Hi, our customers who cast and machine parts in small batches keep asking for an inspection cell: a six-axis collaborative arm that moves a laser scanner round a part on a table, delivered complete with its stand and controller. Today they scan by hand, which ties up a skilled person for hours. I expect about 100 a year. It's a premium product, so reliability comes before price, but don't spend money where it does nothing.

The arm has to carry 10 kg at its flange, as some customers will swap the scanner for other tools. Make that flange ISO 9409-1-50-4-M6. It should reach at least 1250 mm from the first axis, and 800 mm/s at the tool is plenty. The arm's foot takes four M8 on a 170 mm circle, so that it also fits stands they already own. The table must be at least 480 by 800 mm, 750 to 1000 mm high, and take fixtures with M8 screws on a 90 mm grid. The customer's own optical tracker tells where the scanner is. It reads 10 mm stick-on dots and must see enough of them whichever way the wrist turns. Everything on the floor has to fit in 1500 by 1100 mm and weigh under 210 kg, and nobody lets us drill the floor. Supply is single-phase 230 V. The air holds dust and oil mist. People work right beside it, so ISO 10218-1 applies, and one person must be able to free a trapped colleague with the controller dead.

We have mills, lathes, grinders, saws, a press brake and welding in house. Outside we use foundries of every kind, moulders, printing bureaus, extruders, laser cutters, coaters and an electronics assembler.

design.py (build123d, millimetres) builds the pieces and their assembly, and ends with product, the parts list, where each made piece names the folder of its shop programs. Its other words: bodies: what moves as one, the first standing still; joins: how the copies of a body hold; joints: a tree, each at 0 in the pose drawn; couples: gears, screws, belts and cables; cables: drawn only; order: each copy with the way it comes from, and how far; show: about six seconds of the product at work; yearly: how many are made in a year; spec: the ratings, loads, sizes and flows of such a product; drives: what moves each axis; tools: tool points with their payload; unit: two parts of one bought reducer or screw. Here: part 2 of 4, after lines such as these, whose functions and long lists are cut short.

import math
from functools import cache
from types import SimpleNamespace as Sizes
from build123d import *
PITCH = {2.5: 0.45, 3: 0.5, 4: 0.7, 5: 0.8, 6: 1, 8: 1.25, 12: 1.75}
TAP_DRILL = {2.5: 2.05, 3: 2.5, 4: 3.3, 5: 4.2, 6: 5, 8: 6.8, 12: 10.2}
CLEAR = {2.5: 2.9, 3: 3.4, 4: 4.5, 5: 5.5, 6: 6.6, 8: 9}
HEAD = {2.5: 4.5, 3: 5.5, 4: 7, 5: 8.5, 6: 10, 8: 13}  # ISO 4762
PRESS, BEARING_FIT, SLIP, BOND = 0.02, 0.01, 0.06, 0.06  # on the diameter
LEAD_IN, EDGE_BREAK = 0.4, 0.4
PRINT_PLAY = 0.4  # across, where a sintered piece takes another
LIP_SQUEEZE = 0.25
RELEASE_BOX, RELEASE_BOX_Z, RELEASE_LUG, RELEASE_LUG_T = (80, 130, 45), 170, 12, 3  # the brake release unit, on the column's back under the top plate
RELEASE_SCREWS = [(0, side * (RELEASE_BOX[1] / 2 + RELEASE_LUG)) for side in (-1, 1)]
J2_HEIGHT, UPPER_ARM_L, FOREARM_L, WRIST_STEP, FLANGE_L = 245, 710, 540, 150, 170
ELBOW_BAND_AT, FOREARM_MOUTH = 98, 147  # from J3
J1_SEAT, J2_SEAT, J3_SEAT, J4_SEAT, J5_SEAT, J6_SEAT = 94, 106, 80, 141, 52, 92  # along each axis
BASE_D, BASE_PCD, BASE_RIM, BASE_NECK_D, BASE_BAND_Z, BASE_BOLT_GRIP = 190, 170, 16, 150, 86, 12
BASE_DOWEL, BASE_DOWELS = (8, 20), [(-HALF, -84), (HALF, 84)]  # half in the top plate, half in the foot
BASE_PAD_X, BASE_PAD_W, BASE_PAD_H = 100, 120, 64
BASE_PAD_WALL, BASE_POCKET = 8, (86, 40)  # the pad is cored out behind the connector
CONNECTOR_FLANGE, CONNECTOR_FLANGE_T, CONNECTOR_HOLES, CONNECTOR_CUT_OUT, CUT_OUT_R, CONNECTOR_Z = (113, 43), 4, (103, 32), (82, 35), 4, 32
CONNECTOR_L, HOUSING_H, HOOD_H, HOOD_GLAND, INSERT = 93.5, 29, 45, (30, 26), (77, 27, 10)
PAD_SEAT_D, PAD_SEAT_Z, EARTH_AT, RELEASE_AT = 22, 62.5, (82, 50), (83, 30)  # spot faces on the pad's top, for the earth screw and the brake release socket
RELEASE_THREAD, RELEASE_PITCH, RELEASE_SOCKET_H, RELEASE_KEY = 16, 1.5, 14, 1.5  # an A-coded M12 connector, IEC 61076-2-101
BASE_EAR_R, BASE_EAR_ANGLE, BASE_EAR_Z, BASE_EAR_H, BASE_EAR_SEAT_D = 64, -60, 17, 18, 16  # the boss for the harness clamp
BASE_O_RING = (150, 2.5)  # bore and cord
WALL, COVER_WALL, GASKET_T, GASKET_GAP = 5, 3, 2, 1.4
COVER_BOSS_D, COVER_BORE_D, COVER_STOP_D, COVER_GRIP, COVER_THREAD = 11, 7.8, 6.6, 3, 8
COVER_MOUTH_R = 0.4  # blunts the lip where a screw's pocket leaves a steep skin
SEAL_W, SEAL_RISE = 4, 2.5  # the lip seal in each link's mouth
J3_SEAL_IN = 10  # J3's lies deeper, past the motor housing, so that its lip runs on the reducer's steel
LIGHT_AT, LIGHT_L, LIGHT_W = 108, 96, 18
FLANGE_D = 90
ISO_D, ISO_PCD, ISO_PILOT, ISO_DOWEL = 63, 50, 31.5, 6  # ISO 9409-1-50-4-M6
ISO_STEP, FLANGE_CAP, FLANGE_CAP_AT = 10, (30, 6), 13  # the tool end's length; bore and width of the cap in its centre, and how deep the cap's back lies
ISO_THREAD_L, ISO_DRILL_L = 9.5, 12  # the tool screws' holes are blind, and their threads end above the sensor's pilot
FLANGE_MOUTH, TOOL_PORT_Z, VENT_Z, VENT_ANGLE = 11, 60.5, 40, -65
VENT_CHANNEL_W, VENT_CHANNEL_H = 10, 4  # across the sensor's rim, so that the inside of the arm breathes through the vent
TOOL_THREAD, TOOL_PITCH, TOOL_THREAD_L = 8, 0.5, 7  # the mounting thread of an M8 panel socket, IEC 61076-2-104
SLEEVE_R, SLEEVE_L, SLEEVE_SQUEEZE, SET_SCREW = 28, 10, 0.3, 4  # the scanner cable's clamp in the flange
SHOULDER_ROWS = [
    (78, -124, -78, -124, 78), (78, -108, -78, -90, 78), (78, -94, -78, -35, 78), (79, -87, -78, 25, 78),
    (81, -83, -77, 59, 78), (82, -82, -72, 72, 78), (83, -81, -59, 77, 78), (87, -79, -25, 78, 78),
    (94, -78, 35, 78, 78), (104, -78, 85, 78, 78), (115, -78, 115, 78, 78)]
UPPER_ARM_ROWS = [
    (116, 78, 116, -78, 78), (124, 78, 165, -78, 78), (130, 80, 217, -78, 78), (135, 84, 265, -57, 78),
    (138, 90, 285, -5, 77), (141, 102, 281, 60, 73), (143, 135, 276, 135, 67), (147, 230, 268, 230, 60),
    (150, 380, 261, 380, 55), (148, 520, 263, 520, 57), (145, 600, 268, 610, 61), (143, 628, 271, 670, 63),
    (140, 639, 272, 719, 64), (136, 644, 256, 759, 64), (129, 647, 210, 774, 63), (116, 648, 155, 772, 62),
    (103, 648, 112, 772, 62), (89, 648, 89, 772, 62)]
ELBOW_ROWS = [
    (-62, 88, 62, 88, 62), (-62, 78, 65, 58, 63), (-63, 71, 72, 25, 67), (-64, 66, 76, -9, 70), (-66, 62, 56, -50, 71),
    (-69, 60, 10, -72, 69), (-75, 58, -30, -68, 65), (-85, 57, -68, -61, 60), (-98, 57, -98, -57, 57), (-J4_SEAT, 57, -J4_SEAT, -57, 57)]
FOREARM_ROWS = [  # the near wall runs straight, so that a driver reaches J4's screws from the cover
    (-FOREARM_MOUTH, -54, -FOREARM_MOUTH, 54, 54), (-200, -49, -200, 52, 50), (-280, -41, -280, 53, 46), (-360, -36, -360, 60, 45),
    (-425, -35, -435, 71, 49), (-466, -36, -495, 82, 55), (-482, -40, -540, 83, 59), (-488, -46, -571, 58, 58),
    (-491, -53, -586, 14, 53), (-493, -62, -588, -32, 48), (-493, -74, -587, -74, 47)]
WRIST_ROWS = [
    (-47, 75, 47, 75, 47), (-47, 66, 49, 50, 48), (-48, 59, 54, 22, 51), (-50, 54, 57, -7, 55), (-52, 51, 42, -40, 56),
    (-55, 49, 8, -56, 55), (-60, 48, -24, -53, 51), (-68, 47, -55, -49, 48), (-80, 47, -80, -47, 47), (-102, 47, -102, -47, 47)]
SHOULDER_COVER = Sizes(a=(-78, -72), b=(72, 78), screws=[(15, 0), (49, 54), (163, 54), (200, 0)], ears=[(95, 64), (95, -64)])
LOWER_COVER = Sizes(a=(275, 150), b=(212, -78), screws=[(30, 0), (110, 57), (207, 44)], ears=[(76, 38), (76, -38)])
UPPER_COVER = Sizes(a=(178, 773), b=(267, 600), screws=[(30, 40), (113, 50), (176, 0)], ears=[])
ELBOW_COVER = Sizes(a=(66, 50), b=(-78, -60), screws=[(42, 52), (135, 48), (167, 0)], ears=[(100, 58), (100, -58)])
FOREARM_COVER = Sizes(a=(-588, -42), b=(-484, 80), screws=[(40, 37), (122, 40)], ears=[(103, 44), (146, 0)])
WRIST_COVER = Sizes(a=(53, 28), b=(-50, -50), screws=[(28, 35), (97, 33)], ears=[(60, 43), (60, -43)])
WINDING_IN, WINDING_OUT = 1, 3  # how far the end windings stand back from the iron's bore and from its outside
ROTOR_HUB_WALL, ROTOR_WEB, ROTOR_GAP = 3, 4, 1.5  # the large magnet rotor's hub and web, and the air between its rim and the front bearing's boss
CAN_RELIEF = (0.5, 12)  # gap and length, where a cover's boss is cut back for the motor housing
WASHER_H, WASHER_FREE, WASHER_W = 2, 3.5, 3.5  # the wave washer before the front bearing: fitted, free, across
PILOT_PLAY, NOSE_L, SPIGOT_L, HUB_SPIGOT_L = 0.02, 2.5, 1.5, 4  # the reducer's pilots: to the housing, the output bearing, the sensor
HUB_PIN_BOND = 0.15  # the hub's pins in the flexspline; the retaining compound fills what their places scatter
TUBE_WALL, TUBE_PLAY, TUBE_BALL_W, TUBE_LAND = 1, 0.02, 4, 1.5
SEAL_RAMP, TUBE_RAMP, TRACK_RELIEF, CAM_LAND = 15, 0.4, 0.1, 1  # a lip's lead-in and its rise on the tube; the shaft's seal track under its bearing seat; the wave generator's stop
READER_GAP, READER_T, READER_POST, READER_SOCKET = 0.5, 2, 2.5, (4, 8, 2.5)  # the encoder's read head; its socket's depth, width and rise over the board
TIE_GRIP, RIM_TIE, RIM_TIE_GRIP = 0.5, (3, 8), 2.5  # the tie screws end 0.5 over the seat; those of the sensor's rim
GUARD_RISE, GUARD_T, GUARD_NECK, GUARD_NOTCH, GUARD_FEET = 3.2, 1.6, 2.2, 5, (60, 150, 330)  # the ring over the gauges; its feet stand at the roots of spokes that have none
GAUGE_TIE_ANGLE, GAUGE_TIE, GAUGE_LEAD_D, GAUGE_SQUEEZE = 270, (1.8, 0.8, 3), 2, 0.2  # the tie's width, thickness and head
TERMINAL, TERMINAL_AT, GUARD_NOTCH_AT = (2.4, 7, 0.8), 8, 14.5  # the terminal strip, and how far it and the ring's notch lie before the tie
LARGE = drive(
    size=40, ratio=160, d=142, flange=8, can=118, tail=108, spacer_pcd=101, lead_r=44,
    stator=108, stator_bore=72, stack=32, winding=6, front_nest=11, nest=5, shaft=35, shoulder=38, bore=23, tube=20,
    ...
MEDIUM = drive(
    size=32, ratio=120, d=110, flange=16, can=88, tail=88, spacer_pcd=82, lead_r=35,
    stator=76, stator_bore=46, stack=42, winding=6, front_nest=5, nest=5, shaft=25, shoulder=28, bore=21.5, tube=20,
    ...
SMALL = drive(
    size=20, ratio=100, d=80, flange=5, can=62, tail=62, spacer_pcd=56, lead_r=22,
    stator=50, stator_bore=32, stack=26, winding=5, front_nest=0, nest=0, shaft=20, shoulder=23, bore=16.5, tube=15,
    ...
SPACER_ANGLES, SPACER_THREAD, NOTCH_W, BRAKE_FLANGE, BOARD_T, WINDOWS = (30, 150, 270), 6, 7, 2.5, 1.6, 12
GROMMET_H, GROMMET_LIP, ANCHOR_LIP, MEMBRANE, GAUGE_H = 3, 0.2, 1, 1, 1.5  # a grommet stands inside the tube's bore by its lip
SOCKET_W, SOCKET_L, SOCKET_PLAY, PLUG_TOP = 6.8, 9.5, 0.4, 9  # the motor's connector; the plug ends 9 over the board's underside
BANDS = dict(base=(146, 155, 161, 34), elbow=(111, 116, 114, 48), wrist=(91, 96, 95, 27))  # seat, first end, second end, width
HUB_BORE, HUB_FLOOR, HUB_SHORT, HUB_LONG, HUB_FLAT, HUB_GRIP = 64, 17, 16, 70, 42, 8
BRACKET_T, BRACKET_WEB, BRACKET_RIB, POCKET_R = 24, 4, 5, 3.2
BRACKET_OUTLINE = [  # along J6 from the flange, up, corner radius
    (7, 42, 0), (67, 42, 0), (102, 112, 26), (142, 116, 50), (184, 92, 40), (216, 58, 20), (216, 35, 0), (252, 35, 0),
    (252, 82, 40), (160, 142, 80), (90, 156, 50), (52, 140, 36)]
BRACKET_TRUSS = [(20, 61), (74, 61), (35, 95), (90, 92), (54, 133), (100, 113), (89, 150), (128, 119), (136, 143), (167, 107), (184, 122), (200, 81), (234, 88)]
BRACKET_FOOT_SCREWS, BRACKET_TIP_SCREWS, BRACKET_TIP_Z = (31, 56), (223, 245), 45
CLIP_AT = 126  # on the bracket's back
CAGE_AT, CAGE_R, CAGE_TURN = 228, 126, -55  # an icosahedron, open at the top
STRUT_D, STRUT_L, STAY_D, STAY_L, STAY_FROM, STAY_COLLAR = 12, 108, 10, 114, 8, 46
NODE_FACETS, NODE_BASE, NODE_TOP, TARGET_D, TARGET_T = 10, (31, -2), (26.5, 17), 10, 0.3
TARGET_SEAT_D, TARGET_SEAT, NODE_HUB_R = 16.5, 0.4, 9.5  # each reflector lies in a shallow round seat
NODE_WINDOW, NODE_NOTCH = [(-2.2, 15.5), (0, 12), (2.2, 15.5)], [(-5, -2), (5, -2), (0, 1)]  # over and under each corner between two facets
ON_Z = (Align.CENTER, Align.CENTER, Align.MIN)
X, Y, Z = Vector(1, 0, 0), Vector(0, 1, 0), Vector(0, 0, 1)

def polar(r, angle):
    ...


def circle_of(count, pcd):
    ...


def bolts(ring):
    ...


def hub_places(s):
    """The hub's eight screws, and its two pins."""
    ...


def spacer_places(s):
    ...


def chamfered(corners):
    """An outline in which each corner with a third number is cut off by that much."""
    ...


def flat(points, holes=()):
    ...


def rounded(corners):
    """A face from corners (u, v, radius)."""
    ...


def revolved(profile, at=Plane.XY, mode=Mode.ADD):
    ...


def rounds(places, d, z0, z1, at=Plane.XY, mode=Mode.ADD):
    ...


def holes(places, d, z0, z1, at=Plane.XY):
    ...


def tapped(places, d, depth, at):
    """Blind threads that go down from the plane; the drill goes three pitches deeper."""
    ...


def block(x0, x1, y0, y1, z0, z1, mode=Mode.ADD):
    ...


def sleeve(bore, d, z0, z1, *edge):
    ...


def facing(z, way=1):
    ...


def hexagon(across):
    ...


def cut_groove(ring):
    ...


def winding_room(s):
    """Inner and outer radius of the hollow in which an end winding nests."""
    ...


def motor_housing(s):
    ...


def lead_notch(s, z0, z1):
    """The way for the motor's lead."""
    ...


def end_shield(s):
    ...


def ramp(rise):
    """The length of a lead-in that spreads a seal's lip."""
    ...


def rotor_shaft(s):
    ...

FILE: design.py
def encoder_hub_profile(s):
    """It is pressed on the shaft's end, holds the cable tube's bearing against a land, and carries the motor's encoder ring."""
    c, seat, land, ball, top = 0.3, s.shaft / 2 - 0.5, s.tube / 2 + 1.5, (s.tube_ball_d - BEARING_FIT) / 2, s.brake_hub - 0.5
    r, step, shoulder = s.hub_d / 2, s.brake_end - 0.5, s.tube_bearing + TUBE_BALL_W
    return [(seat, top, c), (r, top, c), (r, step), (r - 0.5, step), (r - 0.5, s.tube_bearing, c), (ball, s.tube_bearing, c), (ball, shoulder), (land, shoulder),
            (land, s.shaft_end), (seat, s.shaft_end)]


def encoder_hub(s):
    with BuildPart() as p:
        revolved(encoder_hub_profile(s))
    return p.part


def torque_sensor_profile(s):
    """The spigot under the hub centres the flexspline. The cable tube is pressed into it, up to a land."""
    c, low, high, rim = LEAD_IN, (s.roller_bore - PILOT_PLAY) / 2, (s.pilot - SLIP) / 2, s.rim_d / 2
    spigot, foot, seat, land = (s.boss_bore - PILOT_PLAY) / 2, s.boss_top - HUB_SPIGOT_L, (s.tube - TUBE_PLAY - 1.5 * PRESS) / 2, s.web - TUBE_LAND
    return [(s.recess / 2, s.out + 2.5, c), (high, s.out + 2.5, c), (high, s.out), (rim, s.out, c), (rim, s.out - s.rim, c), (low, s.out - s.rim),
            (low, s.boss_top, c), (spigot, s.boss_top), (spigot, foot, 0.3), (seat, foot, 0.3), (seat, land), (s.tube_bore / 2, land), (s.tube_bore / 2, s.web, 0.3), (s.recess / 2, s.web)]


def torque_sensor(s):
    """The flexspline drives the hub; the spokes between the pockets carry the torque to the rim. The pockets' floors keep the grease in."""
    hub_screws, hub_pins = hub_places(s)
    with BuildPart() as p:
        revolved(torque_sensor_profile(s))
        holes(hub_screws, CLEAR[s.hub[0]], s.boss_top, s.web)
        holes(hub_pins, s.hub_pin[0] - PRESS, s.boss_top, s.web)
        holes(circle_of(WINDOWS, s.window_pcd), s.window, s.boss_top + MEMBRANE, s.web)
        holes(bolts(s.link), CLEAR[s.link[0]], s.out - s.rim, s.out)
        holes([s.rim_pin], s.pin[0] - PRESS, s.out - s.rim, s.out)
        holes(s.rim_ties, CLEAR[RIM_TIE[0]], s.out - s.rim, s.out)
        holes(s.rim_ties, HEAD[RIM_TIE[0]] + 0.5, s.out - s.rim + RIM_TIE_GRIP, s.out)
    return p.part


def cable_tube_profile(s, stock=0.0):
    """Ground to one diameter. Its rear end starts smaller than the seal's lip, and spreads it on a ramp."""
    r, tip, bore, top = (s.tube - TUBE_PLAY) / 2 + stock, s.tube / 2 - TUBE_RAMP, s.tube_bore / 2, s.web - TUBE_LAND
    return [(bore, top), (r, top, 0.3 + stock), (r, s.tube_end + ramp(r - tip)), (tip, s.tube_end), (bore, s.tube_end, 0.3)]


def cable_tube(s):
    with BuildPart() as p:
        revolved(cable_tube_profile(s))
    return p.part


def on_guard(s, before=0):
    """A place on top of the gauge guard, so far before the tie; x points outward, and y along the lead."""
    return Plane(Rot(0, 0, GAUGE_TIE_ANGLE - math.degrees(before / s.neck_r)) * Pos(s.neck_r, 0, s.guard_top))


def gauge_guard(s):
    """A ring, bonded into the sensor's rim outside the hub's screws. It covers the gauges, and carries their terminal and the tie on their lead."""
    inner, outer, low = (s.hub[3] + HEAD[s.hub[0]]) / 2 + 0.5, (s.recess - PRINT_PLAY) / 2, s.guard_top - GUARD_T
    with BuildPart() as p:
        add(sleeve(2 * inner, 2 * outer, low, s.guard_top))
        rounds([polar(outer - 0.7, a) for a in GUARD_FEET], 1.2, s.web, low)
        with Locations(on_guard(s, GUARD_NOTCH_AT).location * Pos(0.5, 0)):  # the bridges' wires come up through this notch
            Box(8, GUARD_NOTCH, 3 * GUARD_T, align=(Align.MAX, Align.CENTER, Align.CENTER), mode=Mode.SUBTRACT)
        with Locations(*[on_guard(s).location * Pos(side * (GUARD_NECK / 2 + 3), 0) for side in (-1, 1)]):
            Box(6, GAUGE_TIE[2] + PRINT_PLAY, 3 * GUARD_T, mode=Mode.SUBTRACT)
    return p.part


def board_openings(s):
    """Seen from the board's top: the window for the motor's socket and the notch for the encoder's, each as x0, x1, y0, y1."""
    w, (deep, wide, _) = (SOCKET_W + SOCKET_PLAY) / 2, READER_SOCKET
    return (-w, w, s.socket_r - w, s.socket_r + w), (-s.tail / 2, deep + 1.5 - s.tail / 2, -wide / 2 - 0.5, wide / 2 + 0.5)


def joint_board(s):
    """Reads the torque sensor and switches the brake, each in two channels. Its top faces away from the motor."""
    with BuildPart() as p:
        add(sleeve(s.tube + 1, s.tail - 0.5, 0, BOARD_T))
        holes(spacer_places(s), 2.7, 0, BOARD_T)
        for opening in board_openings(s):
            block(*opening, 0, BOARD_T, Mode.SUBTRACT)
    return p.part


def make_motor_housing_40(): return motor_housing(LARGE)
def make_motor_housing_32(): return motor_housing(MEDIUM)
def make_motor_housing_20(): return motor_housing(SMALL)
def make_end_shield_40(): return end_shield(LARGE)
def make_end_shield_32(): return end_shield(MEDIUM)
def make_end_shield_20(): return end_shield(SMALL)
def make_rotor_shaft_40(): return rotor_shaft(LARGE)
def make_rotor_shaft_32(): return rotor_shaft(MEDIUM)
def make_rotor_shaft_20(): return rotor_shaft(SMALL)
def make_encoder_hub_40(): return encoder_hub(LARGE)
def make_encoder_hub_32(): return encoder_hub(MEDIUM)
def make_encoder_hub_20(): return encoder_hub(SMALL)
def make_torque_sensor_40(): return torque_sensor(LARGE)
def make_torque_sensor_32(): return torque_sensor(MEDIUM)
def make_torque_sensor_20(): return torque_sensor(SMALL)
def make_gauge_guard_40(): return gauge_guard(LARGE)
def make_gauge_guard_32(): return gauge_guard(MEDIUM)
def make_gauge_guard_20(): return gauge_guard(SMALL)
def make_cable_tube_40(): return cable_tube(LARGE)
def make_cable_tube_32(): return cable_tube(MEDIUM)
def make_cable_tube_20(): return cable_tube(SMALL)
def make_joint_board_40(): return joint_board(LARGE)
def make_joint_board_32(): return joint_board(MEDIUM)
def make_joint_board_20(): return joint_board(SMALL)


# The bought parts of a cartridge.
def make_stator(s):
    """The iron stack between its two end windings."""
    with BuildPart() as p:
        add(sleeve(s.stator_bore, s.stator, s.stator_end, s.stator_top, 0.3))
        add(sleeve(s.stator_bore + 2 * WINDING_IN, s.stator - 2 * WINDING_OUT, s.stator_end - s.winding, s.stator_top + s.winding, 1))
    return p.part


def make_magnet_rotor(s):
    """The wide motor's is a cup on a hub; its rim carries the magnets over the front bearing's boss."""
    hub, rim, floor = s.shoulder / 2 + ROTOR_HUB_WALL, winding_room(s)[0] + ROTOR_GAP, s.stator_end + ROTOR_WEB
    with BuildPart() as p:
        add(sleeve(s.shoulder, s.stator_bore - 1, s.stator_end, s.stator_top, 0.3))
        if s.wide:
            revolved([(0, s.rotor_stop), (hub, s.rotor_stop), (hub, floor), (rim, floor), (rim, s.stator_top), (0, s.stator_top)], mode=Mode.SUBTRACT)
    return p.part


def ball_track(bore, d, width, gap=0.0):
    """The balls are drawn as a ridge on the inner ring, which runs in the outer ring's groove"""
    r, reach = bore / 2 + 0.16 * (d - bore) + gap, width / 5
    return [(r, 0, 0.3), (r, width / 2 - reach), (r + reach, width / 2), (r, width / 2 + reach), (r, width, 0.3)]


def make_ball_inner(bore, d, width):
    with BuildPart() as p:
        revolved([(bore / 2, 0, 0.3), *ball_track(bore, d, width), (bore / 2, width, 0.3)])
    return p.part


def make_ball_outer(bore, d, width):
    with BuildPart() as p:
        revolved([(d / 2, 0, 0.3), *ball_track(bore, d, width, 0.05), (d / 2, width, 0.3)])
    return p.part


def rotor_ball(s):
    return s.shaft, s.ball_d, s.ball_w


def tube_ball(s):
    return s.tube, s.tube_ball_d, TUBE_BALL_W


def make_rotary_seal(bore, d, width):
    """Its lip is at the top, toward the grease."""
    with BuildPart() as p:
        r, out = bore / 2, d / 2
        revolved([(r + 0.8, 0), (out, 0), (out, width), (out - 1, width), (out - 1, 1), (r + 1.2, 1), (r + 0.8, width - 0.5), (r - LIP_SQUEEZE, width - 0.5), (r, width - 1.2)])
    return p.part


def make_lip_seal(s):
    """Cut to order; it runs on the reducer's steel ring. z = 0 is the mouth of the link that holds it."""
    with BuildPart() as p:
        r = s.d / 2
        revolved([(r, 0.5), (r + 1, 0), (r + SEAL_RISE, 0), (r + SEAL_RISE, SEAL_W), (r + 1, SEAL_W), (r, 1.5), (r - LIP_SQUEEZE, 1)])
    return p.part


def make_wave_washer(s):
    """A gap-type washer that pushes the front bearing's outer ring back, and so preloads both bearings. It is drawn 0.2 into that ring."""
    (waves, t, _), out = s.waves, s.ball_d / 2 - 0.1
    rise = (WASHER_H + 0.2 - t) / 2
    rims = [Edge.make_spline([Vector(*polar(r, a), rise * (1 + math.cos(math.radians(waves * a))) - 0.2) for a in range(5, 360, 5)]) for r in (out - WASHER_W + 0.1, out)]
    with BuildPart() as p:
        add(Solid.extrude(Face.make_surface_from_curves(*rims), Z * t))
    return p.part


def make_brake_body(s):
    """Its spigot centres it in the end shield and clamps the rear bearing's outer ring."""
    r, back, disc, body, z = s.shaft / 2 + 2.6, s.hub_d / 2 + 0.5, s.lead_r - 5, s.spacer_pcd / 2 - 4, s.shield
    spigot, rim = (s.ball_d - SLIP) / 2, s.tail / 2 - 0.25
    with BuildPart() as p:
        revolved([(r, s.rear_bearing), (spigot, s.rear_bearing, 0.3), (spigot, z), (rim, z), (rim, z - BRAKE_FLANGE), (body, z - BRAKE_FLANGE), (body, s.brake_end), (back, s.brake_end),
                  (back, s.brake_hub - 0.2), (disc, s.brake_hub - 0.2), (disc, z - 2.3), (r, z - 2.3)])
        holes(spacer_places(s), CLEAR[2.5], z - BRAKE_FLANGE, z)
        lead_notch(s, s.brake_end, z)
    return p.part


def make_brake_disc(s):
    """Its hub is pressed up to the rear bearing's inner ring, and clamps it on the shaft's shoulder."""
    bore, r, disc, z = s.shaft / 2 - 0.25, s.shaft / 2 + 1.5, s.lead_r - 6, s.shield
    with BuildPart() as p:
        revolved([(bore, s.rear_bearing, 0.3), (r, s.rear_bearing), (r, z - 2.5), (disc, z - 2.5), (disc, s.brake_hub), (bore, s.brake_hub)])
    return p.part


# The two rings and the read head are one encoder, matched by its maker. Its zero is written on the bench, with the cartridge's two dowels in a gauge.
def make_motor_ring(s):
    bore, top = s.hub_d / 2 - 0.5 + BOND / 2, s.brake_end - 0.5
    with BuildPart() as p:
        revolved([(bore, top), (s.ring_r + 7, top), (s.ring_r + 7, s.rings), (s.ring_r + 1, s.rings), (s.ring_r + 1, s.tube_bearing), (bore, s.tube_bearing)])
    return p.part


def make_output_ring(s):
    """Its collar stops on the inner ring of the tube's bearing."""
    bore, collar, top = (s.tube - TUBE_PLAY + BOND) / 2, s.tube / 2 + 0.8, s.rings + 2
    with BuildPart() as p:
        revolved([(bore, s.rings), (s.ring_r, s.rings), (s.ring_r, top), (collar, top), (collar, s.tube_bearing), (bore, s.tube_bearing)])
    return p.part


def make_read_head(s):
    """A disc on three arms, whose posts carry the joint board; its socket stands up through the board's notch."""
    low, (deep, wide, rise), edge = s.reader - READER_T, READER_SOCKET, s.tail / 2 - 1
    with BuildPart() as p:
        add(sleeve(s.tube + 1, 2 * s.ring_r + 16, low, s.reader))
        for angle in SPACER_ANGLES:
            extrude(Pos(0, 0, low) * Rot(0, 0, angle) * flat([(s.ring_r, -2.5), (s.spacer_pcd / 2, -2.5), (s.spacer_pcd / 2, 2.5), (s.ring_r, 2.5)]), READER_T, dir=Z)
        rounds(spacer_places(s), 5.4, s.board, s.reader)
        block(s.ring_r, edge, -wide / 2, wide / 2, low, s.reader)
        block(edge - deep, edge, -wide / 2, wide / 2, s.board - BOARD_T - rise, low)
        holes(spacer_places(s), 2.7, s.board, s.reader)
    return p.part


def make_circular_spline(s):
    teeth, relief, top, spigot = s.teeth / 2, s.teeth / 2 + 1, s.spline_top, (s.race - PILOT_PLAY) / 2
    with BuildPart() as p:
        revolved([(s.can / 2, s.flange, LEAD_IN), (s.d / 2, s.flange), (s.d / 2, top), (spigot, top), (spigot, top + SPIGOT_L, LEAD_IN), (relief, top + SPIGOT_L),
                  (relief, s.cam_top), (teeth, s.cam_top), (teeth, s.nose + 0.5), (s.can / 2, s.nose + 0.5)])
        holes(bolts(s.outer) + s.ties, CLEAR[s.outer[0]], s.flange, top)
    return p.part


def make_flexspline(s):
    """The hub's pins slip into its holes with retaining compound, which sets after the screws are tight. Nothing is reamed in place."""
    r, bore, floor, (hub_screws, hub_pins) = s.teeth / 2 - 0.1, s.boss_bore / 2, s.spline_top - 2, hub_places(s)
    with BuildPart() as p:
        revolved([(r - 0.9, s.cam - 0.5), (r, s.cam - 0.5), (r, floor + 1), (s.boss / 2, floor + 1), (s.boss / 2, s.boss_top), (bore, s.boss_top, 0.3), (bore, floor), (r - 0.9, floor)])
        holes(hub_screws, s.hub[0], floor, s.boss_top)
        holes(hub_pins, s.hub_pin[0] + HUB_PIN_BOND, floor, s.boss_top)
    return p.part


def make_wave_generator(s):
    """Its hub stops on the shaft's end, and holds the seal that runs on the cable tube, so that no grease gets to the encoder and the brake."""
    bore, r, top, seal, mouth = s.shaft / 2 - 0.25, s.teeth / 2 - 1.05, s.cam_top, s.tube_seal[0] / 2, s.tube_seal_z + s.tube_seal[1]
    hub = max(bore, seal) + 3
    with BuildPart() as p:
        revolved([(bore, s.cam, 0.2), (r, s.cam), (r, top, LEAD_IN), (r - 7, top), (r - 7, s.cam + 4), (hub, s.cam + 4), (hub, mouth), (seal, mouth, LEAD_IN),
                  (seal, s.tube_seal_z), (s.bore / 2, s.tube_seal_z), (s.bore / 2, top), (bore, top)])
    return p.part


def race_corners(s, r):
    """The rollers are drawn as a ridge on the inner ring, as high as they reach into the outer one"""
    reach = s.roller / math.sqrt(2)
    return [(r, s.race_z - reach), (r + reach, s.race_z), (r, s.race_z + reach)]


def ring_threads(s):
    """Thread, place and depth of each blind hole in the inner ring; they end above the race."""
    (d, length), (tie, tie_l) = s.link[:2], RIM_TIE
    return [(d, p, length - s.floor_t - s.rim + 1.5) for p in bolts(s.link)] + [(tie, p, tie_l - RIM_TIE_GRIP + 1) for p in s.rim_ties]


def make_roller_outer(s):
    r = s.race / 2
    with BuildPart() as p:
        revolved([(r, s.roller_top), (s.d / 2, s.roller_top, 0.6), (s.d / 2, s.spline_top), (r, s.spline_top, LEAD_IN), *race_corners(s, r)])
        holes(bolts(s.outer) + s.ties, CLEAR[s.outer[0]], s.spline_top, s.roller_top)
        holes(s.ties, HEAD[s.outer[0]] + 0.3, s.tie_top, s.roller_top)
    return p.part


def make_roller_inner(s):
    r, low, top = s.race / 2 - 0.05, s.spline_top + SPIGOT_L + 0.5, s.roller_top + 1
    with BuildPart() as p:
        revolved([(s.roller_bore / 2, low), (r, low), *race_corners(s, r), (r, top), (s.roller_bore / 2, top, LEAD_IN)])
        for d, spot, depth in ring_threads(s):
            holes([spot], d, top - depth, top)
    return p.part


def spacer_sizes(s):
    """The hexagon's length, and that of the stud below it."""
    tip = s.shield_face - 0.5 if s.wide else s.rear + SPACER_THREAD - 1
    return s.shield - BRAKE_FLANGE - s.reader, tip - s.shield + BRAKE_FLANGE


def make_spacer(s):
    length, stud = spacer_sizes(s)
    with BuildPart() as p:
        extrude(flat(hexagon(4.5)), length, dir=Z)
        rounds([(0, 0)], 2.5, -stud, 0)
        holes([(0, 0)], 2.5, length - SPACER_THREAD, length)
    return p.part


def make_cable_grommet(s):
    """It guards the output's edge; the harness is free in it."""
    return sleeve(s.tube_bore - 2 * GROMMET_LIP, s.tube + 1.6, s.web, s.web + GROMMET_H, 0.6)


def make_cable_anchor(s):
    """A grommet in the joint board. It only keeps the harness off the board's and the turning tube's edges; the clamps on the castings hold it."""
    bore, groove_r, r, top = s.tube_bore / 2 - GROMMET_LIP, s.tube / 2 + 0.7, s.tube / 2 + 2, BOARD_T + ANCHOR_LIP
    with BuildPart() as p:
        revolved([(bore, -ANCHOR_LIP, 0.3), (r, -ANCHOR_LIP, 0.5), (r, 0), (groove_r, 0), (groove_r, BOARD_T), (r, BOARD_T), (r, top, 0.5), (bore, top, 0.8)])
    return p.part


def plug_section(play):
    """One corner is cut off as the key."""
    w = SOCKET_W / 2 - 1 - play
    return flat(chamfered([(-w, -w), (w, -w), (w, w, 1.5), (-w, w)]))


def make_motor_socket():
    """z = 0 is the joint board's underside. Two barbed arms hold the board against the collar."""
    w, top = SOCKET_W / 2, BOARD_T + 2.4
    with BuildPart() as p:
        block(-w, w, -w, w, -SOCKET_L, top)
        block(-w, w, -w - 1, w + 1, -1, 0)
        extrude(Plane.XZ * flat([(-w - 0.6, BOARD_T + 0.1), (w + 0.6, BOARD_T + 0.1), (w, top), (-w, top)]), 1.2, both=True)
        extrude(Pos(0, 0, top) * plug_section(0), 9, dir=-Z, mode=Mode.SUBTRACT)
        for y in (-1.6, 1.2):
            block(-w, w, y, y + 0.4, -4, top, Mode.SUBTRACT)
    return p.part


def make_motor_plug():
    w, seat = SOCKET_W / 2, BOARD_T + 2.4
    with BuildPart() as p:
        extrude(Pos(0, 0, seat) * plug_section(0.05), 8, dir=-Z)
        block(-w, w, -w, w, seat, PLUG_TOP)
        block(-1.5, 1.5, -w - 1.2, -w, seat - 2, PLUG_TOP)  # the latch
    return p.part


def make_strain_gauge():
    with BuildPart() as p:
        Box(3.6, 3.6, GAUGE_H, align=ON_Z)
    return p.part


def make_gauge_terminal():
    with BuildPart() as p:
        Box(*TERMINAL, align=ON_Z)
    return p.part


def make_gauge_tie():
    """Drawn tight round the guard's neck and the lead on it; z = 0 is the guard's top."""
    (wide, t, head), w, top = GAUGE_TIE, GUARD_NECK / 2, GAUGE_LEAD_D - GAUGE_SQUEEZE
    with BuildPart() as p:
        for more, mode in ((t, Mode.ADD), (0, Mode.SUBTRACT)):
            r, low = GAUGE_LEAD_D / 2 + more, -GUARD_T - more
            extrude(Plane.XZ * rounded([(-w - more, low, more), (w + more, low, more), (w + more, top + more, r), (-w - more, top + more, r)]), wide / 2, both=True, mode=mode)
        block(-w - head, -w - t / 2, -head / 2, head / 2, -GUARD_T - t / 2, head - GUARD_T - t)
    return p.part


# ================================================================ links
def spaced(rows):
    """Rows at even steps, on smooth curves that never overshoot the given ones."""
    steps = [(math.dist(a[:2], b[:2]) + math.dist(a[2:4], b[2:4])) / 2 for a, b in zip(rows, rows[1:])]
    rates = [[(v - u) / h for u, v in zip(a, b)] for a, b, h in zip(rows, rows[1:], steps)]
    slopes = [rates[0], *([2 * p * q / (p + q) if p * q > 0 else 0 for p, q in zip(a, b)] for a, b in zip(rates, rates[1:])), rates[-1]]
    out, count = [], 4 * max(round(sum(steps) / 13), 22)
    for i in range(count + 1):
        s, k = i * sum(steps) / count, 0
        while k < len(steps) - 1 and s > steps[k]:
            s, k = s - steps[k], k + 1
        t, h = s / steps[k], steps[k]
        out.append([(1 + 2 * t) * (1 - t) ** 2 * a + t * (1 - t) ** 2 * h * p + t * t * (3 - 2 * t) * b + t * t * (t - 1) * h * q
                    for a, b, p, q in zip(rows[k], rows[k + 1], slopes[k], slopes[k + 1])])
    for _ in range(12):
        out = [out[0], *([(a + 2 * b + c) / 4 for a, b, c in zip(*three)] for three in zip(out, out[1:], out[2:])), out[-1]]
    return out[::4]


def arch(inner, outer, half):
    """The upper half of an oval."""
    mid, across, up = (inner + outer) / 2, (inner - outer) / 2, Z * half
    points = [mid + across * math.cos(k * math.pi / 8) + up * math.sin(k * math.pi / 8) for k in range(9)]
    bow = Edge.make_spline(points, [up * (math.pi / 8), up * (-math.pi / 8)], parameters=list(range(9)), scale=False)
    return Wire([bow, Edge.make_line(bow @ 1, bow @ 0)])


@cache
def skin(name, wall=0):
    """A link's outer body or, with a wall, the room inside it."""
    rows, arches = spaced(LINKS[name].rows), []
    for k, row in enumerate(rows):
        before, after, ends = rows[max(k - 1, 0)], rows[min(k + 1, len(rows) - 1)], []
        for i, j in ((0, 2), (2, 0)):
            across = (Vector(*row[j:j + 2]) - Vector(*row[i:i + 2])).normalized()
            normal = (Vector(*after[i:i + 2]) - Vector(*before[i:i + 2])).cross(Z).normalized()
            ends.append(Vector(*row[i:i + 2]) + across * (wall / abs(across.dot(normal))))
        arches.append(arch(*ends, row[4] - wall))
    upper = Solid.make_loft(arches)
    return upper.fuse(upper.mirror(Plane.XY))


def end(s, origin, way, face=0, band=None, wall=6, lead=None, relief=False, seal_in=0):
    """Where a link meets a cartridge: the seat's plane, the height of the link's face above it, and how far inside that face the lip seal lies."""
    return Sizes(s=s, at=Plane(origin, x_dir=X if way == Z else Z, z_dir=way), face=face, band=band, wall=wall, lead=lead, relief=relief, seal_in=seal_in)

# A seat holds a cartridge; a bell covers the reducer and is bolted to its output.
LINKS = {
    "Shoulder": Sizes(rows=SHOULDER_ROWS, covers=[SHOULDER_COVER],
                      bells=[end(LARGE, (0, J1_SEAT - J2_HEIGHT, 0), Y, 27)], seats=[end(LARGE, (J2_SEAT, 0, 0), X, 9, lead=-Y, relief=True)]),
    "Upper arm": Sizes(rows=UPPER_ARM_ROWS, covers=[LOWER_COVER, UPPER_COVER],
                       bells=[end(LARGE, (J2_SEAT, 0, 0), X, 10), end(MEDIUM, (J3_SEAT, UPPER_ARM_L, 0), X, 9, seal_in=J3_SEAL_IN)], seats=[]),
    "Elbow": Sizes(rows=ELBOW_ROWS, covers=[ELBOW_COVER],
                   bells=[], seats=[end(MEDIUM, (0, J3_SEAT, 0), Y, 8, lead=X), end(SMALL, (-J4_SEAT, 0, 0), -X, band=(BANDS["elbow"][0], J4_SEAT - ELBOW_BAND_AT), lead=-Y)]),
    "Forearm": Sizes(rows=FOREARM_ROWS, covers=[FOREARM_COVER],
                     bells=[end(SMALL, (-J4_SEAT, 0, 0), -X, FOREARM_MOUTH - J4_SEAT, wall=13)], seats=[end(SMALL, (-FOREARM_L, -J5_SEAT, 0), -Y, 22, lead=X)]),
    "Wrist": Sizes(rows=WRIST_ROWS, covers=[WRIST_COVER],
                   bells=[end(SMALL, (0, WRIST_STEP - J5_SEAT, 0), -Y, 23, wall=13)], seats=[end(SMALL, (-J6_SEAT, 0, 0), -X, 10, band=(BANDS["wrist"][0], 27), lead=Y)])}


def cover_plane(cover):
    along = (Vector(*cover.b) - Vector(*cover.a)).normalized()
    return Plane(cover.a, x_dir=along, z_dir=Z.cross(along))


def cover_screws(cover):
    return [(u, side * v) for u, v in cover.screws for side in ((1, -1) if v else (1,))]


def beyond(cover, low, high=200):
    """All that lies between two heights over a cover's parting."""
    return cover_plane(cover).location * Solid.make_box(math.dist(cover.a, cover.b) + 60, 240, high - low, Plane((-30, -120, low)))


def screw_bosses(cover, spots, low, high):
    """Takes the bosses out of a hollow; each runs out into the wall."""
    for u, v in spots:
        turn = math.degrees(math.atan2(2 * v, u - math.dist(cover.a, cover.b) / 2))
        end = COVER_BOSS_D / 2
        boss = Face(Wire([Edge.make_three_point_arc((0, end), (-end, 0), (0, -end)), *Wire.make_polygon([(0, -end), (25, -end), (25, end), (0, end)], close=False).edges()]))
        extrude(cover_plane(cover).location * Location((u, v, low), turn) * boss, high - low, dir=cover_plane(cover).z_dir, mode=Mode.SUBTRACT)


def spot_face_d(s):
    return s.link[3] + HEAD[s.link[0]] + 2


@cache
def link_room(name, wall=WALL):
    """The hollow of a link, which leaves the metal for its bells, seats and cover bosses."""
    link = LINKS[name]
    with BuildPart() as p:
        add(skin(name, wall))
        for e in link.bells:
            revolved([(0, e.face - 5), (e.s.bell / 2 + 20, e.face - 5), (e.s.bell / 2 + 20, e.face + 6), (e.s.bell / 2 + e.wall, e.face + 14),
                      (e.s.bell / 2 + e.wall, e.s.out + e.s.floor_t + 2, 3), (0, e.s.out + e.s.floor_t + 2)], e.at, Mode.SUBTRACT)
        for e in link.seats:
            holes([(0, 0)], 2 * e.s.d, -e.s.seat_t, e.face + 5, e.at)
        for cover in link.covers:
            screw_bosses(cover, cover_screws(cover) + cover.ears, -COVER_THREAD - 6, 3)
    return p.part


def bell_profile(s, face, seal_in):
    seal, stop, floor = s.d / 2 + SEAL_RISE, face + seal_in + SEAL_W, s.out + s.floor_t
    return [(0, face), (seal, face), (seal, stop), (s.bell / 2, stop), (s.bell / 2, s.out), (s.pilot / 2 + LEAD_IN, s.out), (s.pilot / 2, s.out + LEAD_IN),
            (s.pilot / 2, floor), (spot_face_d(s) / 2, floor), (spot_face_d(s) / 2, floor + 4), (0, floor + 4)]


def pin_hole(s):
    """Diameter and depth of the blind hole that slips over a dowel."""
    return s.pin[0] + 0.1, s.pin[1] / 2 + 0.3


def seat_cuts(s, at, pin, face=0):
    revolved([(0, 0), (s.can / 2 + LEAD_IN, 0), (s.can / 2, -LEAD_IN), (s.can / 2, -s.seat_t - 1), (0, -s.seat_t - 1)], at, Mode.SUBTRACT)
    holes(bolts(s.outer), s.outer[0], -s.seat_t - 2 * PITCH[s.outer[0]], 0, at)
    holes([pin], pin_hole(s)[0], -pin_hole(s)[1], 0, at)
    if face:
        holes([(0, 0)], s.bell, 0, face, at)


def seat_pin(e):
    """The dowel lies on the side from which the motor's lead comes."""
    return 0, e.s.seat_pin[1] * e.lead.dot(e.at.y_dir)


def link_casting(name):
    link = LINKS[name]
    with BuildPart() as p:
        add(skin(name))
        add(link_room(name), mode=Mode.SUBTRACT)
        for cover in link.covers:
            add(beyond(cover, 0), mode=Mode.SUBTRACT)
            tapped(cover_screws(cover) + cover.ears, 4, COVER_THREAD + 1, cover_plane(cover))
        for e in link.bells:
            revolved(bell_profile(e.s, e.face, e.seal_in), e.at, Mode.SUBTRACT)
            holes(bolts(e.s.link), CLEAR[e.s.link[0]], e.s.out, e.s.out + e.s.floor_t, e.at)
            holes([e.s.rim_pin], pin_hole(e.s)[0], e.s.out, e.s.out + pin_hole(e.s)[1], e.at)
        for e in link.seats:
            seat_cuts(e.s, e.at, seat_pin(e), e.face)
            if e.relief:
                holes([(0, 0)], e.s.can + 2 * CAN_RELIEF[0], e.s.rear, e.s.rear + CAN_RELIEF[1], e.at)
            if e.band:
                r, low = e.band[0] / 2, e.face - e.band[1]
                revolved([(r, e.face + 1), (r + 10, e.face + 1), (r + 10, low), (r, low)], e.at, Mode.SUBTRACT)
    return p.part


def make_shoulder(): return link_casting("Shoulder")
def make_upper_arm(): return link_casting("Upper arm")
def make_elbow(): return link_casting("Elbow")
def make_forearm(): return link_casting("Forearm")
def make_wrist(): return link_casting("Wrist")


def light_window(play):
    with BuildPart() as p:
        with BuildSketch(cover_plane(SHOULDER_COVER).offset(20)):
            with Locations((LIGHT_AT, 0)):
                SlotOverall(LIGHT_L + play, LIGHT_W + play)
        extrude(amount=100)
    return p.part


def cover_shell(name, cover):
    at, screws = cover_plane(cover), cover_screws(cover)
    with BuildPart() as room:
        add(skin(name, COVER_WALL) & beyond(cover, -2, 190))
        screw_bosses(cover, screws, -3, 80)
    with BuildPart() as p:
        add(skin(name) & beyond(cover, GASKET_GAP))
        add(room.part.solids().sort_by(SortBy.VOLUME)[-1], mode=Mode.SUBTRACT)
        rounds(screws, COVER_STOP_D, 0, GASKET_GAP + 1, at)  # the screws clamp through these, lightly and with threadlocker
        holes(screws, CLEAR[4], 0, 80, at)
        holes(screws, COVER_BORE_D, GASKET_GAP + COVER_GRIP, 80, at)
        if cover is UPPER_COVER or cover is FOREARM_COVER:
            pockets = p.faces().filter_by(GeomType.CYLINDER).filter_by(lambda f: math.isclose(f.radius, COVER_BORE_D / 2))
            fillet(pockets.edges().filter_by(GeomType.BSPLINE), COVER_MOUTH_R)
        if cover is LOWER_COVER or cover is UPPER_COVER:  # its tip toward the arm's waist would run out to a feather edge
            blunt = (skin(name) & beyond(cover, GASKET_GAP + 0.6)).faces().filter_by(GeomType.PLANE).sort_by(SortBy.AREA)[-1]
            middle = 30 if cover is LOWER_COVER else math.dist(cover.a, cover.b)
            tip = at.location * Solid.make_box(100, 200, 3, Plane((middle - 50, -100, 0)))
            add(tip - Solid.extrude(blunt.translate(at.z_dir * -2), at.z_dir * 6), mode=Mode.SUBTRACT)
        if cover is SHOULDER_COVER:
            add(light_window(PRINT_PLAY), mode=Mode.SUBTRACT)
    return p.part


@cache
def make_shoulder_cover(): return cover_shell("Shoulder", SHOULDER_COVER)
@cache
def make_lower_arm_cover(): return cover_shell("Upper arm", LOWER_COVER)
@cache
def make_upper_arm_cover(): return cover_shell("Upper arm", UPPER_COVER)
@cache
def make_elbow_cover(): return cover_shell("Elbow", ELBOW_COVER)
@cache
def make_forearm_cover(): return cover_shell("Forearm", FOREARM_COVER)
@cache
def make_wrist_cover(): return cover_shell("Wrist", WRIST_COVER)


def gasket(shell, cover):
    """A flat gasket with the outline of a cover's rim; closed-cell nitrile foam without PVC, squeezed by 30%."""
    at = cover_plane(cover).offset(GASKET_GAP)
    rim = max(shell.faces().filter_by(lambda f: f.geom_type == GeomType.PLANE and abs(at.to_local_coords(f.center()).Z) < 0.01), key=lambda f: f.area)
    with BuildPart() as p:
        extrude(at.to_local_coords(rim), GASKET_T, dir=Z)
        holes(cover_screws(cover), COVER_STOP_D + 0.3, 0, GASKET_T)
    return p.part


def make_shoulder_gasket(): return gasket(make_shoulder_cover(), SHOULDER_COVER)
def make_lower_arm_gasket(): return gasket(make_lower_arm_cover(), LOWER_COVER)
def make_upper_arm_gasket(): return gasket(make_upper_arm_cover(), UPPER_COVER)
def make_elbow_gasket(): return gasket(make_elbow_cover(), ELBOW_COVER)
def make_forearm_gasket(): return gasket(make_forearm_cover(), FOREARM_COVER)
def make_wrist_gasket(): return gasket(make_wrist_cover(), WRIST_COVER)


LAMP_AT = cover_plane(SHOULDER_COVER).location * Pos(LIGHT_AT, 0, 80)


def make_status_lens():
    with BuildPart() as room:
        add(skin("Shoulder", COVER_WALL + 1) & light_window(4))
        holes([(0, 0)], 10, 1, 30, Plane(LAMP_AT))
    with BuildPart() as p:
        add(skin("Shoulder") & light_window(0))
        add(room.part, mode=Mode.SUBTRACT)
        holes([(0, 0)], 5 + PRINT_PLAY, 0, 9, Plane(LAMP_AT))
    return p.part


def make_status_lamp():
    with BuildPart() as p:
        revolved([(0, 0), (2.9, 0), (2.9, 1), (2.5, 1), (2.5, 6.1), (1.8, 7.9), (0, 8.6)])
        block(-1.5, 1.5, -0.25, 0.25, -4, 0)
    return p.part


def band(seat, first, second, width):
    with BuildPart() as p:
        bore = (seat + PRINT_PLAY) / 2
        revolved([(bore, 0, LEAD_IN), (first / 2, 0, 0.6), (second / 2, width, 0.6), (bore, width)])
    return p.part


def make_base_band(): return band(*BANDS["base"])
def make_elbow_band(): return band(*BANDS["elbow"])
def make_wrist_band(): return band(*BANDS["wrist"])


BASE_PAD = Plane((BASE_PAD_X, 0, CONNECTOR_Z), x_dir=Y, z_dir=X)
CONNECTOR_SCREWS = [(u * CONNECTOR_HOLES[0] / 2, v * CONNECTOR_HOLES[1] / 2) for u in (-1, 1) for v in (-1, 1)]
BASE_EAR = Plane((*polar(BASE_EAR_R, BASE_EAR_ANGLE), BASE_EAR_Z), x_dir=(*polar(-1, BASE_EAR_ANGLE), 0), z_dir=-Z)
BASE_PIN = (0, LARGE.seat_pin[1])
BASE_DOWEL_HOLE = BASE_DOWEL[0] + 0.05, BASE_DOWEL[1] / 2 + 1


def base_casting(stock=0):
    """The flared base with its connector pad; all of it draws toward the foot."""
    r, neck, lean = BASE_D / 2, BASE_NECK_D / 2, math.tan(math.radians(1.5))
    with BuildPart() as p:
        with BuildSketch(Plane.XZ):
            with BuildLine():
                Polyline((neck + 0.8, 66), (neck, J1_SEAT), *([(neck - stock * lean, J1_SEAT + stock)] if stock else []), (0, J1_SEAT + stock), (0, -stock),
                         (r + stock * lean, -stock), (r - BASE_RIM * lean, BASE_RIM))
                ThreePointArc((r - BASE_RIM * lean, BASE_RIM), (neck + 6.5, 40), (neck + 0.8, 66))
            make_face()
        revolve(axis=Axis.Z)
        with BuildSketch(Plane.XY.offset(-stock)):
            with Locations((BASE_PAD_X / 2, 0)):
                RectangleRounded(BASE_PAD_X + 8 + 2 * stock * lean, BASE_PAD_W + 2 * stock * lean, 4)
        extrude(amount=BASE_PAD_H + stock, taper=1.5)
    return p.part


def base_room(below=0, above=0):
    """The hollow of the base and of its pad, less the boss for the harness clamp; below and above lengthen it."""
    r, under, bore = BASE_NECK_D / 2 - 2, J1_SEAT - LARGE.seat_t, LARGE.can / 2 - 2
    with BuildPart() as p:
        revolved([(0, -below), (r, -below), (r, BASE_RIM), (r - 4, under, 1), (bore, under), (bore, J1_SEAT + above), (0, J1_SEAT + above)])
        with BuildSketch(BASE_PAD.offset(-BASE_PAD_WALL)):
            RectangleRounded(*BASE_POCKET, CUT_OUT_R)
        extrude(amount=-BASE_PAD_X / 2)
        with BuildSketch(BASE_EAR.offset(2)):
            SlotCenterPoint((-COVER_BOSS_D, 0), (0, 0), COVER_BOSS_D)
        extrude(amount=-BASE_EAR_H, mode=Mode.SUBTRACT)
    return p.part


def make_base():
    with BuildPart() as p:
        add(base_casting())
        add(base_room(), mode=Mode.SUBTRACT)
        block(BASE_PAD_X, BASE_D, -BASE_PAD_W, BASE_PAD_W, 0, J1_SEAT, Mode.SUBTRACT)
        revolved([(BANDS["base"][0] / 2, BASE_BAND_Z), (BASE_D, BASE_BAND_Z), (BASE_D, J1_SEAT), (BANDS["base"][0] / 2, J1_SEAT)], mode=Mode.SUBTRACT)
        seat_cuts(LARGE, facing(J1_SEAT), BASE_PIN)
        cut_groove(BASE_O_RING)
        holes(circle_of(4, BASE_PCD), CLEAR[8], 0, J1_SEAT)
        holes(circle_of(4, BASE_PCD), 16, BASE_BOLT_GRIP, J1_SEAT)
        holes(BASE_DOWELS, BASE_DOWEL_HOLE[0], 0, BASE_DOWEL_HOLE[1])
        with BuildSketch(BASE_PAD):
            RectangleRounded(*CONNECTOR_CUT_OUT, CUT_OUT_R)
        extrude(amount=-BASE_PAD_WALL, mode=Mode.SUBTRACT)
        tapped(CONNECTOR_SCREWS, 4, 10, BASE_PAD)
        holes([EARTH_AT, RELEASE_AT], PAD_SEAT_D, PAD_SEAT_Z, BASE_PAD_H)
        tapped([EARTH_AT], 8, 15, facing(PAD_SEAT_Z))
        holes([RELEASE_AT], RELEASE_THREAD, CONNECTOR_Z, PAD_SEAT_Z)
        holes([(0, 0)], BASE_EAR_SEAT_D, 0, BASE_EAR_Z, BASE_EAR)
        tapped([(0, 0)], 4, COVER_THREAD + 1, BASE_EAR)
    return p.part


def make_base_connector():
    """The bulkhead housing with its inserts, and the lever that locks the hood."""
    w, top = CONNECTOR_L / 2, CONNECTOR_FLANGE[1] / 2
    with BuildPart() as p:
        block(-w - 1, w + 1, -4, top + 5, HOUSING_H - 14, HOUSING_H + 12)
        block(-w, w, -top, top, 0, HOUSING_H + HOOD_H, Mode.SUBTRACT)
        for length, height in ((CONNECTOR_FLANGE[0], CONNECTOR_FLANGE_T), (CONNECTOR_L, HOUSING_H)):
            with BuildSketch():
                RectangleRounded(length, 2 * top, 4)
            extrude(amount=height)
        Box(*INSERT, align=(Align.CENTER, Align.CENTER, Align.MAX))
        holes(CONNECTOR_SCREWS, CLEAR[4], 0, CONNECTOR_FLANGE_T)
    return p.part


HOOD_ENTRY = Plane((CONNECTOR_L / 2, 0, HOUSING_H + HOOD_H / 2), x_dir=Y, z_dir=X)


def make_connector_hood():
    d, length = HOOD_GLAND
    with BuildPart() as p:
        with BuildSketch(Plane.XY.offset(HOUSING_H)):
            RectangleRounded(CONNECTOR_L - 0.4, CONNECTOR_FLANGE[1] - 0.4, 5)
        extrude(amount=HOOD_H)
        fillet(p.edges().group_by(Axis.Z)[-1], 4)
        revolved([(0, -1), (d / 2 - 6, -1), (d / 2 - 6, 2), (d / 2, 2), (d / 2, length, 4), (0, length)], HOOD_ENTRY)
    return p.part


def make_release_socket():
    with BuildPart() as p:
        extrude(flat(hexagon(18)), 4, dir=Z)
        revolved([(0, -9), (RELEASE_THREAD / 2, -9), (RELEASE_THREAD / 2, 0), (6, 0), (6, RELEASE_SOCKET_H), (0, RELEASE_SOCKET_H)])
        block(5, 7, -RELEASE_KEY / 2, RELEASE_KEY / 2, 6, RELEASE_SOCKET_H, Mode.SUBTRACT)
    return p.part


RELEASE_PLUG_EXIT = Plane((0, 30, RELEASE_SOCKET_H + 14), x_dir=X, z_dir=Y)


def make_release_plug():
    """An angled plug, moulded on the release unit's lead."""
    top = RELEASE_PLUG_EXIT.origin.Z + 6
    with BuildPart() as p:
        revolved([(6, 5), (7.5, 5), (7.5, top, 2), (0, top), (0, RELEASE_SOCKET_H), (6, RELEASE_SOCKET_H)])
        rounds([(0, 0)], 10, -RELEASE_PLUG_EXIT.origin.Y, 0, RELEASE_PLUG_EXIT)
        block(5.1, 7, -(RELEASE_KEY - SLIP) / 2, (RELEASE_KEY - SLIP) / 2, 7, RELEASE_SOCKET_H)
    return p.part


RELEASE_GLAND = Plane((RELEASE_BOX[0] / 2 - 15, RELEASE_BOX[1] / 2 + 18, RELEASE_BOX[2] / 2), x_dir=X, z_dir=Y)


def make_brake_release_unit():
    """A key switch, and a button for each axis that frees its brake only while it is held."""
    w, h, deep = RELEASE_BOX
    with BuildPart() as p:
        with BuildSketch():
            RectangleRounded(w, h, 6)
        extrude(amount=deep)
        block(-12, 12, -h / 2 - 2 * RELEASE_LUG, h / 2 + 2 * RELEASE_LUG, 0, RELEASE_LUG_T)
        holes(RELEASE_SCREWS, CLEAR[8], 0, RELEASE_LUG_T)
        rounds([(0, 42)], 22, deep, deep + 6)
        block(-1, 1, 37, 47, deep + 2, deep + 6, Mode.SUBTRACT)
        with Locations((0, -18, deep)), GridLocations(36, 28, 2, 3):
            Cylinder(8, 3, align=ON_Z)
        rounds([(0, 0)], 15, -18, 0, RELEASE_GLAND)
    return p.part


FLANGE_FACE = FLANGE_L - J6_SEAT
TOOL_PORT = Plane((0, FLANGE_D / 2 - 1, TOOL_PORT_Z), x_dir=Z, z_dir=Y)
TOOL_BORE = TOOL_THREAD - TOOL_PITCH
VENT_PORT = Plane((*polar(FLANGE_D / 2 - 0.5, VENT_ANGLE), VENT_Z), x_dir=Z, z_dir=(*polar(1, VENT_ANGLE), 0))


def flange_unit_profile():
    s, c = SMALL, LEAD_IN
    seal = s.d / 2 + SEAL_RISE
    shoulder, back, (bore, wide) = FLANGE_FACE - ISO_STEP, FLANGE_FACE - FLANGE_CAP_AT, FLANGE_CAP
    return [(ISO_PILOT / 2, FLANGE_FACE, c), (ISO_D / 2, FLANGE_FACE, c), (ISO_D / 2, shoulder), (FLANGE_D / 2, shoulder, 1.5), (FLANGE_D / 2, FLANGE_MOUTH, c), (seal, FLANGE_MOUTH, c),
            (seal, FLANGE_MOUTH + SEAL_W), (s.bell / 2, FLANGE_MOUTH + SEAL_W),
            (s.bell / 2, s.out), (s.pilot / 2, s.out, c), (s.pilot / 2, s.out + 3, c), (ISO_PILOT / 2, s.out + 3),
            (ISO_PILOT / 2, back), (bore / 2, back), (bore / 2, back + wide), (ISO_PILOT / 2, back + wide)]


def make_flange_unit():
    s = SMALL
    with BuildPart() as p:
        revolved(flange_unit_profile())
        holes(bolts(s.link), CLEAR[4], s.out, FLANGE_FACE)
        holes(bolts(s.link), 7.5, s.out + s.floor_t, FLANGE_FACE)
        holes(circle_of(4, ISO_PCD), 6, FLANGE_FACE - ISO_THREAD_L, FLANGE_FACE)
        holes(circle_of(4, ISO_PCD), TAP_DRILL[6], FLANGE_FACE - ISO_DRILL_L, FLANGE_FACE)
        holes([(ISO_PCD / 2, 0)], ISO_DOWEL, FLANGE_FACE - 8, FLANGE_FACE)
        holes([s.rim_pin], pin_hole(s)[0], s.out, s.out + pin_hole(s)[1])
        for at in (TOOL_PORT, VENT_PORT):
            holes([(0, 0)], 12 if at is TOOL_PORT else 10, 0, 2, at)
        holes([(0, 0)], TOOL_THREAD, -TOOL_THREAD_L - 2, 0, TOOL_PORT)
        holes([(0, 0)], TOOL_BORE, -32, 0, TOOL_PORT)
        holes([(0, SLEEVE_R)], SET_SCREW, TOOL_PORT_Z, FLANGE_FACE)
        holes([(0, 0)], 5, -5, 0, VENT_PORT)
        with BuildSketch(Plane.XY.offset(s.out)):
            SlotCenterPoint((0, -s.rim_d / 4), (0, -s.rim_d / 2), VENT_CHANNEL_W)
        extrude(amount=VENT_CHANNEL_H, mode=Mode.SUBTRACT)
    return p.part


def make_tool_connector():
    r = TOOL_THREAD / 2
    with BuildPart() as p:
        revolved([(0, -TOOL_THREAD_L), (r, -TOOL_THREAD_L), (r, 0), (5.5, 0), (5.5, 4), (4, 4), (4, 12), (0, 12)])
    return p.part


def make_clamp_sleeve():
    """It lies in the tool port's drilling. A set screw closes its slit on the scanner cable, so that no twist reaches the socket."""
    with BuildPart() as p:
        add(sleeve(LEAD_D["scanner"], TOOL_BORE - 0.1, -SLEEVE_L / 2, SLEEVE_L / 2, 0.3))
        block(0, TOOL_BORE, -0.5, 0.5, -SLEEVE_L, SLEEVE_L, Mode.SUBTRACT)
    return p.part


def make_vent_plug():
    with BuildPart() as p:
        revolved([(0, -3), (2.5, -3), (2.5, 0), (4.8, 0), (4.8, 7, 1.5), (0, 7)])
    return p.part


# ================================================================ scanner
def make_sealing_cap(bore, width):
    r = bore / 2 + 0.35
    with BuildPart() as p:
        revolved([(0, width), (r, width), (r, 0, 0.4), (r - 1.5, 0), (r - 1.5, width - 1.5), (0, width - 1.5)])
    return p.part


def bracket_hub_profile():
    c, spigot = LEAD_IN, (ISO_PILOT - SLIP) / 2
    return [(HUB_BORE / 2, HUB_LONG, c), (FLANGE_D / 2, HUB_LONG, c), (FLANGE_D / 2, 0, 1), (spigot, 0), (spigot, -2.5, c), (10, -2.5, c), (10, HUB_FLOOR, c), (HUB_BORE / 2, HUB_FLOOR)]


HUB_SLOPE = math.degrees(math.atan2(HUB_LONG - HUB_SHORT, FLANGE_D))
HUB_CUT = Plane(Pos(0, 0, (HUB_LONG + HUB_SHORT) / 2) * Rot(0, -HUB_SLOPE, 0))
HUB_SEAT = Plane((HUB_FLAT - HUB_GRIP, 0, 0), x_dir=Z, z_dir=-X)
HUB_SCREWS = [(x, 0) for x in BRACKET_FOOT_SCREWS]


def make_bracket_hub():
    """A cup that is cut off at a slant; x is up, toward the bracket."""
    with BuildPart() as p:
        revolved(bracket_hub_profile())
        holes([(0, 0)], 2 * FLANGE_D, 0, FLANGE_D, HUB_CUT)
        block(HUB_FLAT, FLANGE_D, -FLANGE_D, FLANGE_D, 0, HUB_LONG, Mode.SUBTRACT)
        holes(circle_of(4, ISO_PCD), CLEAR[6], 0, HUB_FLOOR)
        holes([(ISO_PCD / 2, 0)], ISO_DOWEL - PRESS, 0, HUB_FLOOR)
        holes(HUB_SCREWS, CLEAR[6], -HUB_GRIP, 0, HUB_SEAT)
        holes(HUB_SCREWS, 11, 0, 5, HUB_SEAT)
    return p.part


def inset(triangle, by):
    """A triangle with its sides moved in, and the radius of the circle within it."""
    sides = [math.dist(triangle[k - 1], triangle[k - 2]) for k in range(3)]
    centre = [sum(side * corner[i] for side, corner in zip(sides, triangle)) / sum(sides) for i in (0, 1)]
    half = sum(sides) / 2
    r = math.sqrt(math.prod(half - side for side in sides) / half)
    return [tuple(c + (v - c) * (r - by) / r for v, c in zip(corner, centre)) for corner in triangle], r - by


def bracket_pockets():
    return [inset(three, BRACKET_RIB / 2)[0] for three in zip(BRACKET_TRUSS, BRACKET_TRUSS[1:], BRACKET_TRUSS[2:])]


BRACKET_FOOT = Plane((0, HUB_FLAT, 0), x_dir=X, z_dir=-Y)


def make_bracket():
    with BuildPart() as p:
        extrude(rounded(BRACKET_OUTLINE), BRACKET_T / 2, both=True)
        for corners in bracket_pockets():
            pocket = rounded([(*c, POCKET_R) for c in corners])
            for side in (1, -1):
                extrude(Pos(0, 0, side * BRACKET_WEB / 2) * pocket, BRACKET_T, dir=Z * side, mode=Mode.SUBTRACT)
        holes([(x, BRACKET_TIP_Z) for x in BRACKET_TIP_SCREWS], CLEAR[4], -BRACKET_T, BRACKET_T)
        tapped([(x, 0) for x in BRACKET_FOOT_SCREWS], 6, 14, BRACKET_FOOT)
    return p.part


def clip_place():
    (x0, y0, _), (x1, y1, _) = BRACKET_OUTLINE[-3:-1]
    along = Vector(x0 - x1, y0 - y1)
    return Plane(Vector(x1, y1) + along * ((CLIP_AT - x1) / along.X), x_dir=along, z_dir=Z.cross(along))


def make_cable_clip():
    with BuildPart() as p:
        block(-7, 7, -7, 7, 0, 2)
        block(-5, 5, -5, 5, 2, 13)
        holes([(0, 7)], 5, -5, 5, Plane.YZ)
    return p.part


def cage_corners():
    """The directions of the eleven nodes from the cage's middle; x looks ahead. The first three stand on stays."""
    g, turn = (1 + math.sqrt(5)) / 2, math.radians(CAGE_TURN)
    corners = [(g, 0, -1), (-1, g, 0), (-1, -g, 0), (g, 0, 1), (1, g, 0), (1, -g, 0), (0, 1, g), (0, -1, g), (0, 1, -g), (0, -1, -g), (-g, 0, -1)]
    return [Vector(a * math.cos(turn) - c * math.sin(turn), b, a * math.sin(turn) + c * math.cos(turn)).normalized() for a, b, c in corners]


STRUT_DIP = math.degrees(math.atan(2)) / 2
STRUT_FROM = CAGE_R * math.sin(math.radians(STRUT_DIP)) - STRUT_L / 2


def node_facets():
    (r0, z0), (r1, z1) = NODE_BASE, NODE_TOP
    first = Plane(((r0 + r1) / 2, 0, (z0 + z1) / 2), x_dir=Y, z_dir=(z1 - z0, 0, r0 - r1)).location
    return [facet * Pos(0, 0, -TARGET_SEAT) for facet in (*(Rot(0, 0, 360 * k / NODE_FACETS) * first for k in range(NODE_FACETS)), Pos(0, 0, z1))]


def make_target_node():
    """A spoked wheel with a facet for each reflector, on a hub with five saddles for the struts."""
    (r0, z0), (r1, z1) = NODE_BASE, NODE_TOP
    dip = math.radians(STRUT_DIP)
    under = Plane.XZ * flat([(6.5, -6.5 * math.tan(dip)), (26, -26 * math.tan(dip)), (26, -30), (6.5, -30)])
    with BuildPart() as p:
        for r, z in (NODE_BASE, NODE_TOP):
            with BuildSketch(Plane.XY.offset(z)):
                RegularPolygon(r, NODE_FACETS, major_radius=False, rotation=180 / NODE_FACETS)
        loft()
        revolved([(0, z0), (r0 - 2.5, z0), (r1 - 3.5, z1), (0, z1)], mode=Mode.SUBTRACT)
        for k in range(NODE_FACETS):
            for outline in (NODE_WINDOW, NODE_NOTCH):
                extrude(Rot(0, 0, 360 * (k + 0.5) / NODE_FACETS) * (Plane.YZ.offset(r1) * flat(outline)), 8, both=True, mode=Mode.SUBTRACT)
        revolved([(0, -15), (19, -15), (20, -7), (NODE_HUB_R, 1), (NODE_HUB_R, z1), (0, z1)])
        for k in range(5):
            turn = Rot(0, 0, 72 * k)
            extrude(Rot(0, 0, 72 * k + 36) * (Plane.XZ * flat([(5, 6), (r1 - 1, 10), (r1 - 2, z1 - 1), (5, z1 - 1)])), 1.5, both=True)
            holes([(0, 0)], STRUT_D + PRINT_PLAY, STRUT_FROM - 0.3, 32, Plane(turn * Rot(0, 90 + STRUT_DIP, 0)))
            extrude(turn * under, STRUT_D / 2 + 0.15, both=True, mode=Mode.SUBTRACT)
        holes([(0, 0)], STAY_D + PRINT_PLAY, -15, STAY_FROM + STAY_L - CAGE_R)
        for facet in node_facets():
            holes([(0, 0)], TARGET_SEAT_D, 0, 1, Plane(facet))
    return p.part


def make_strut():
    return sleeve(STRUT_D - 2, STRUT_D, 0, STRUT_L)
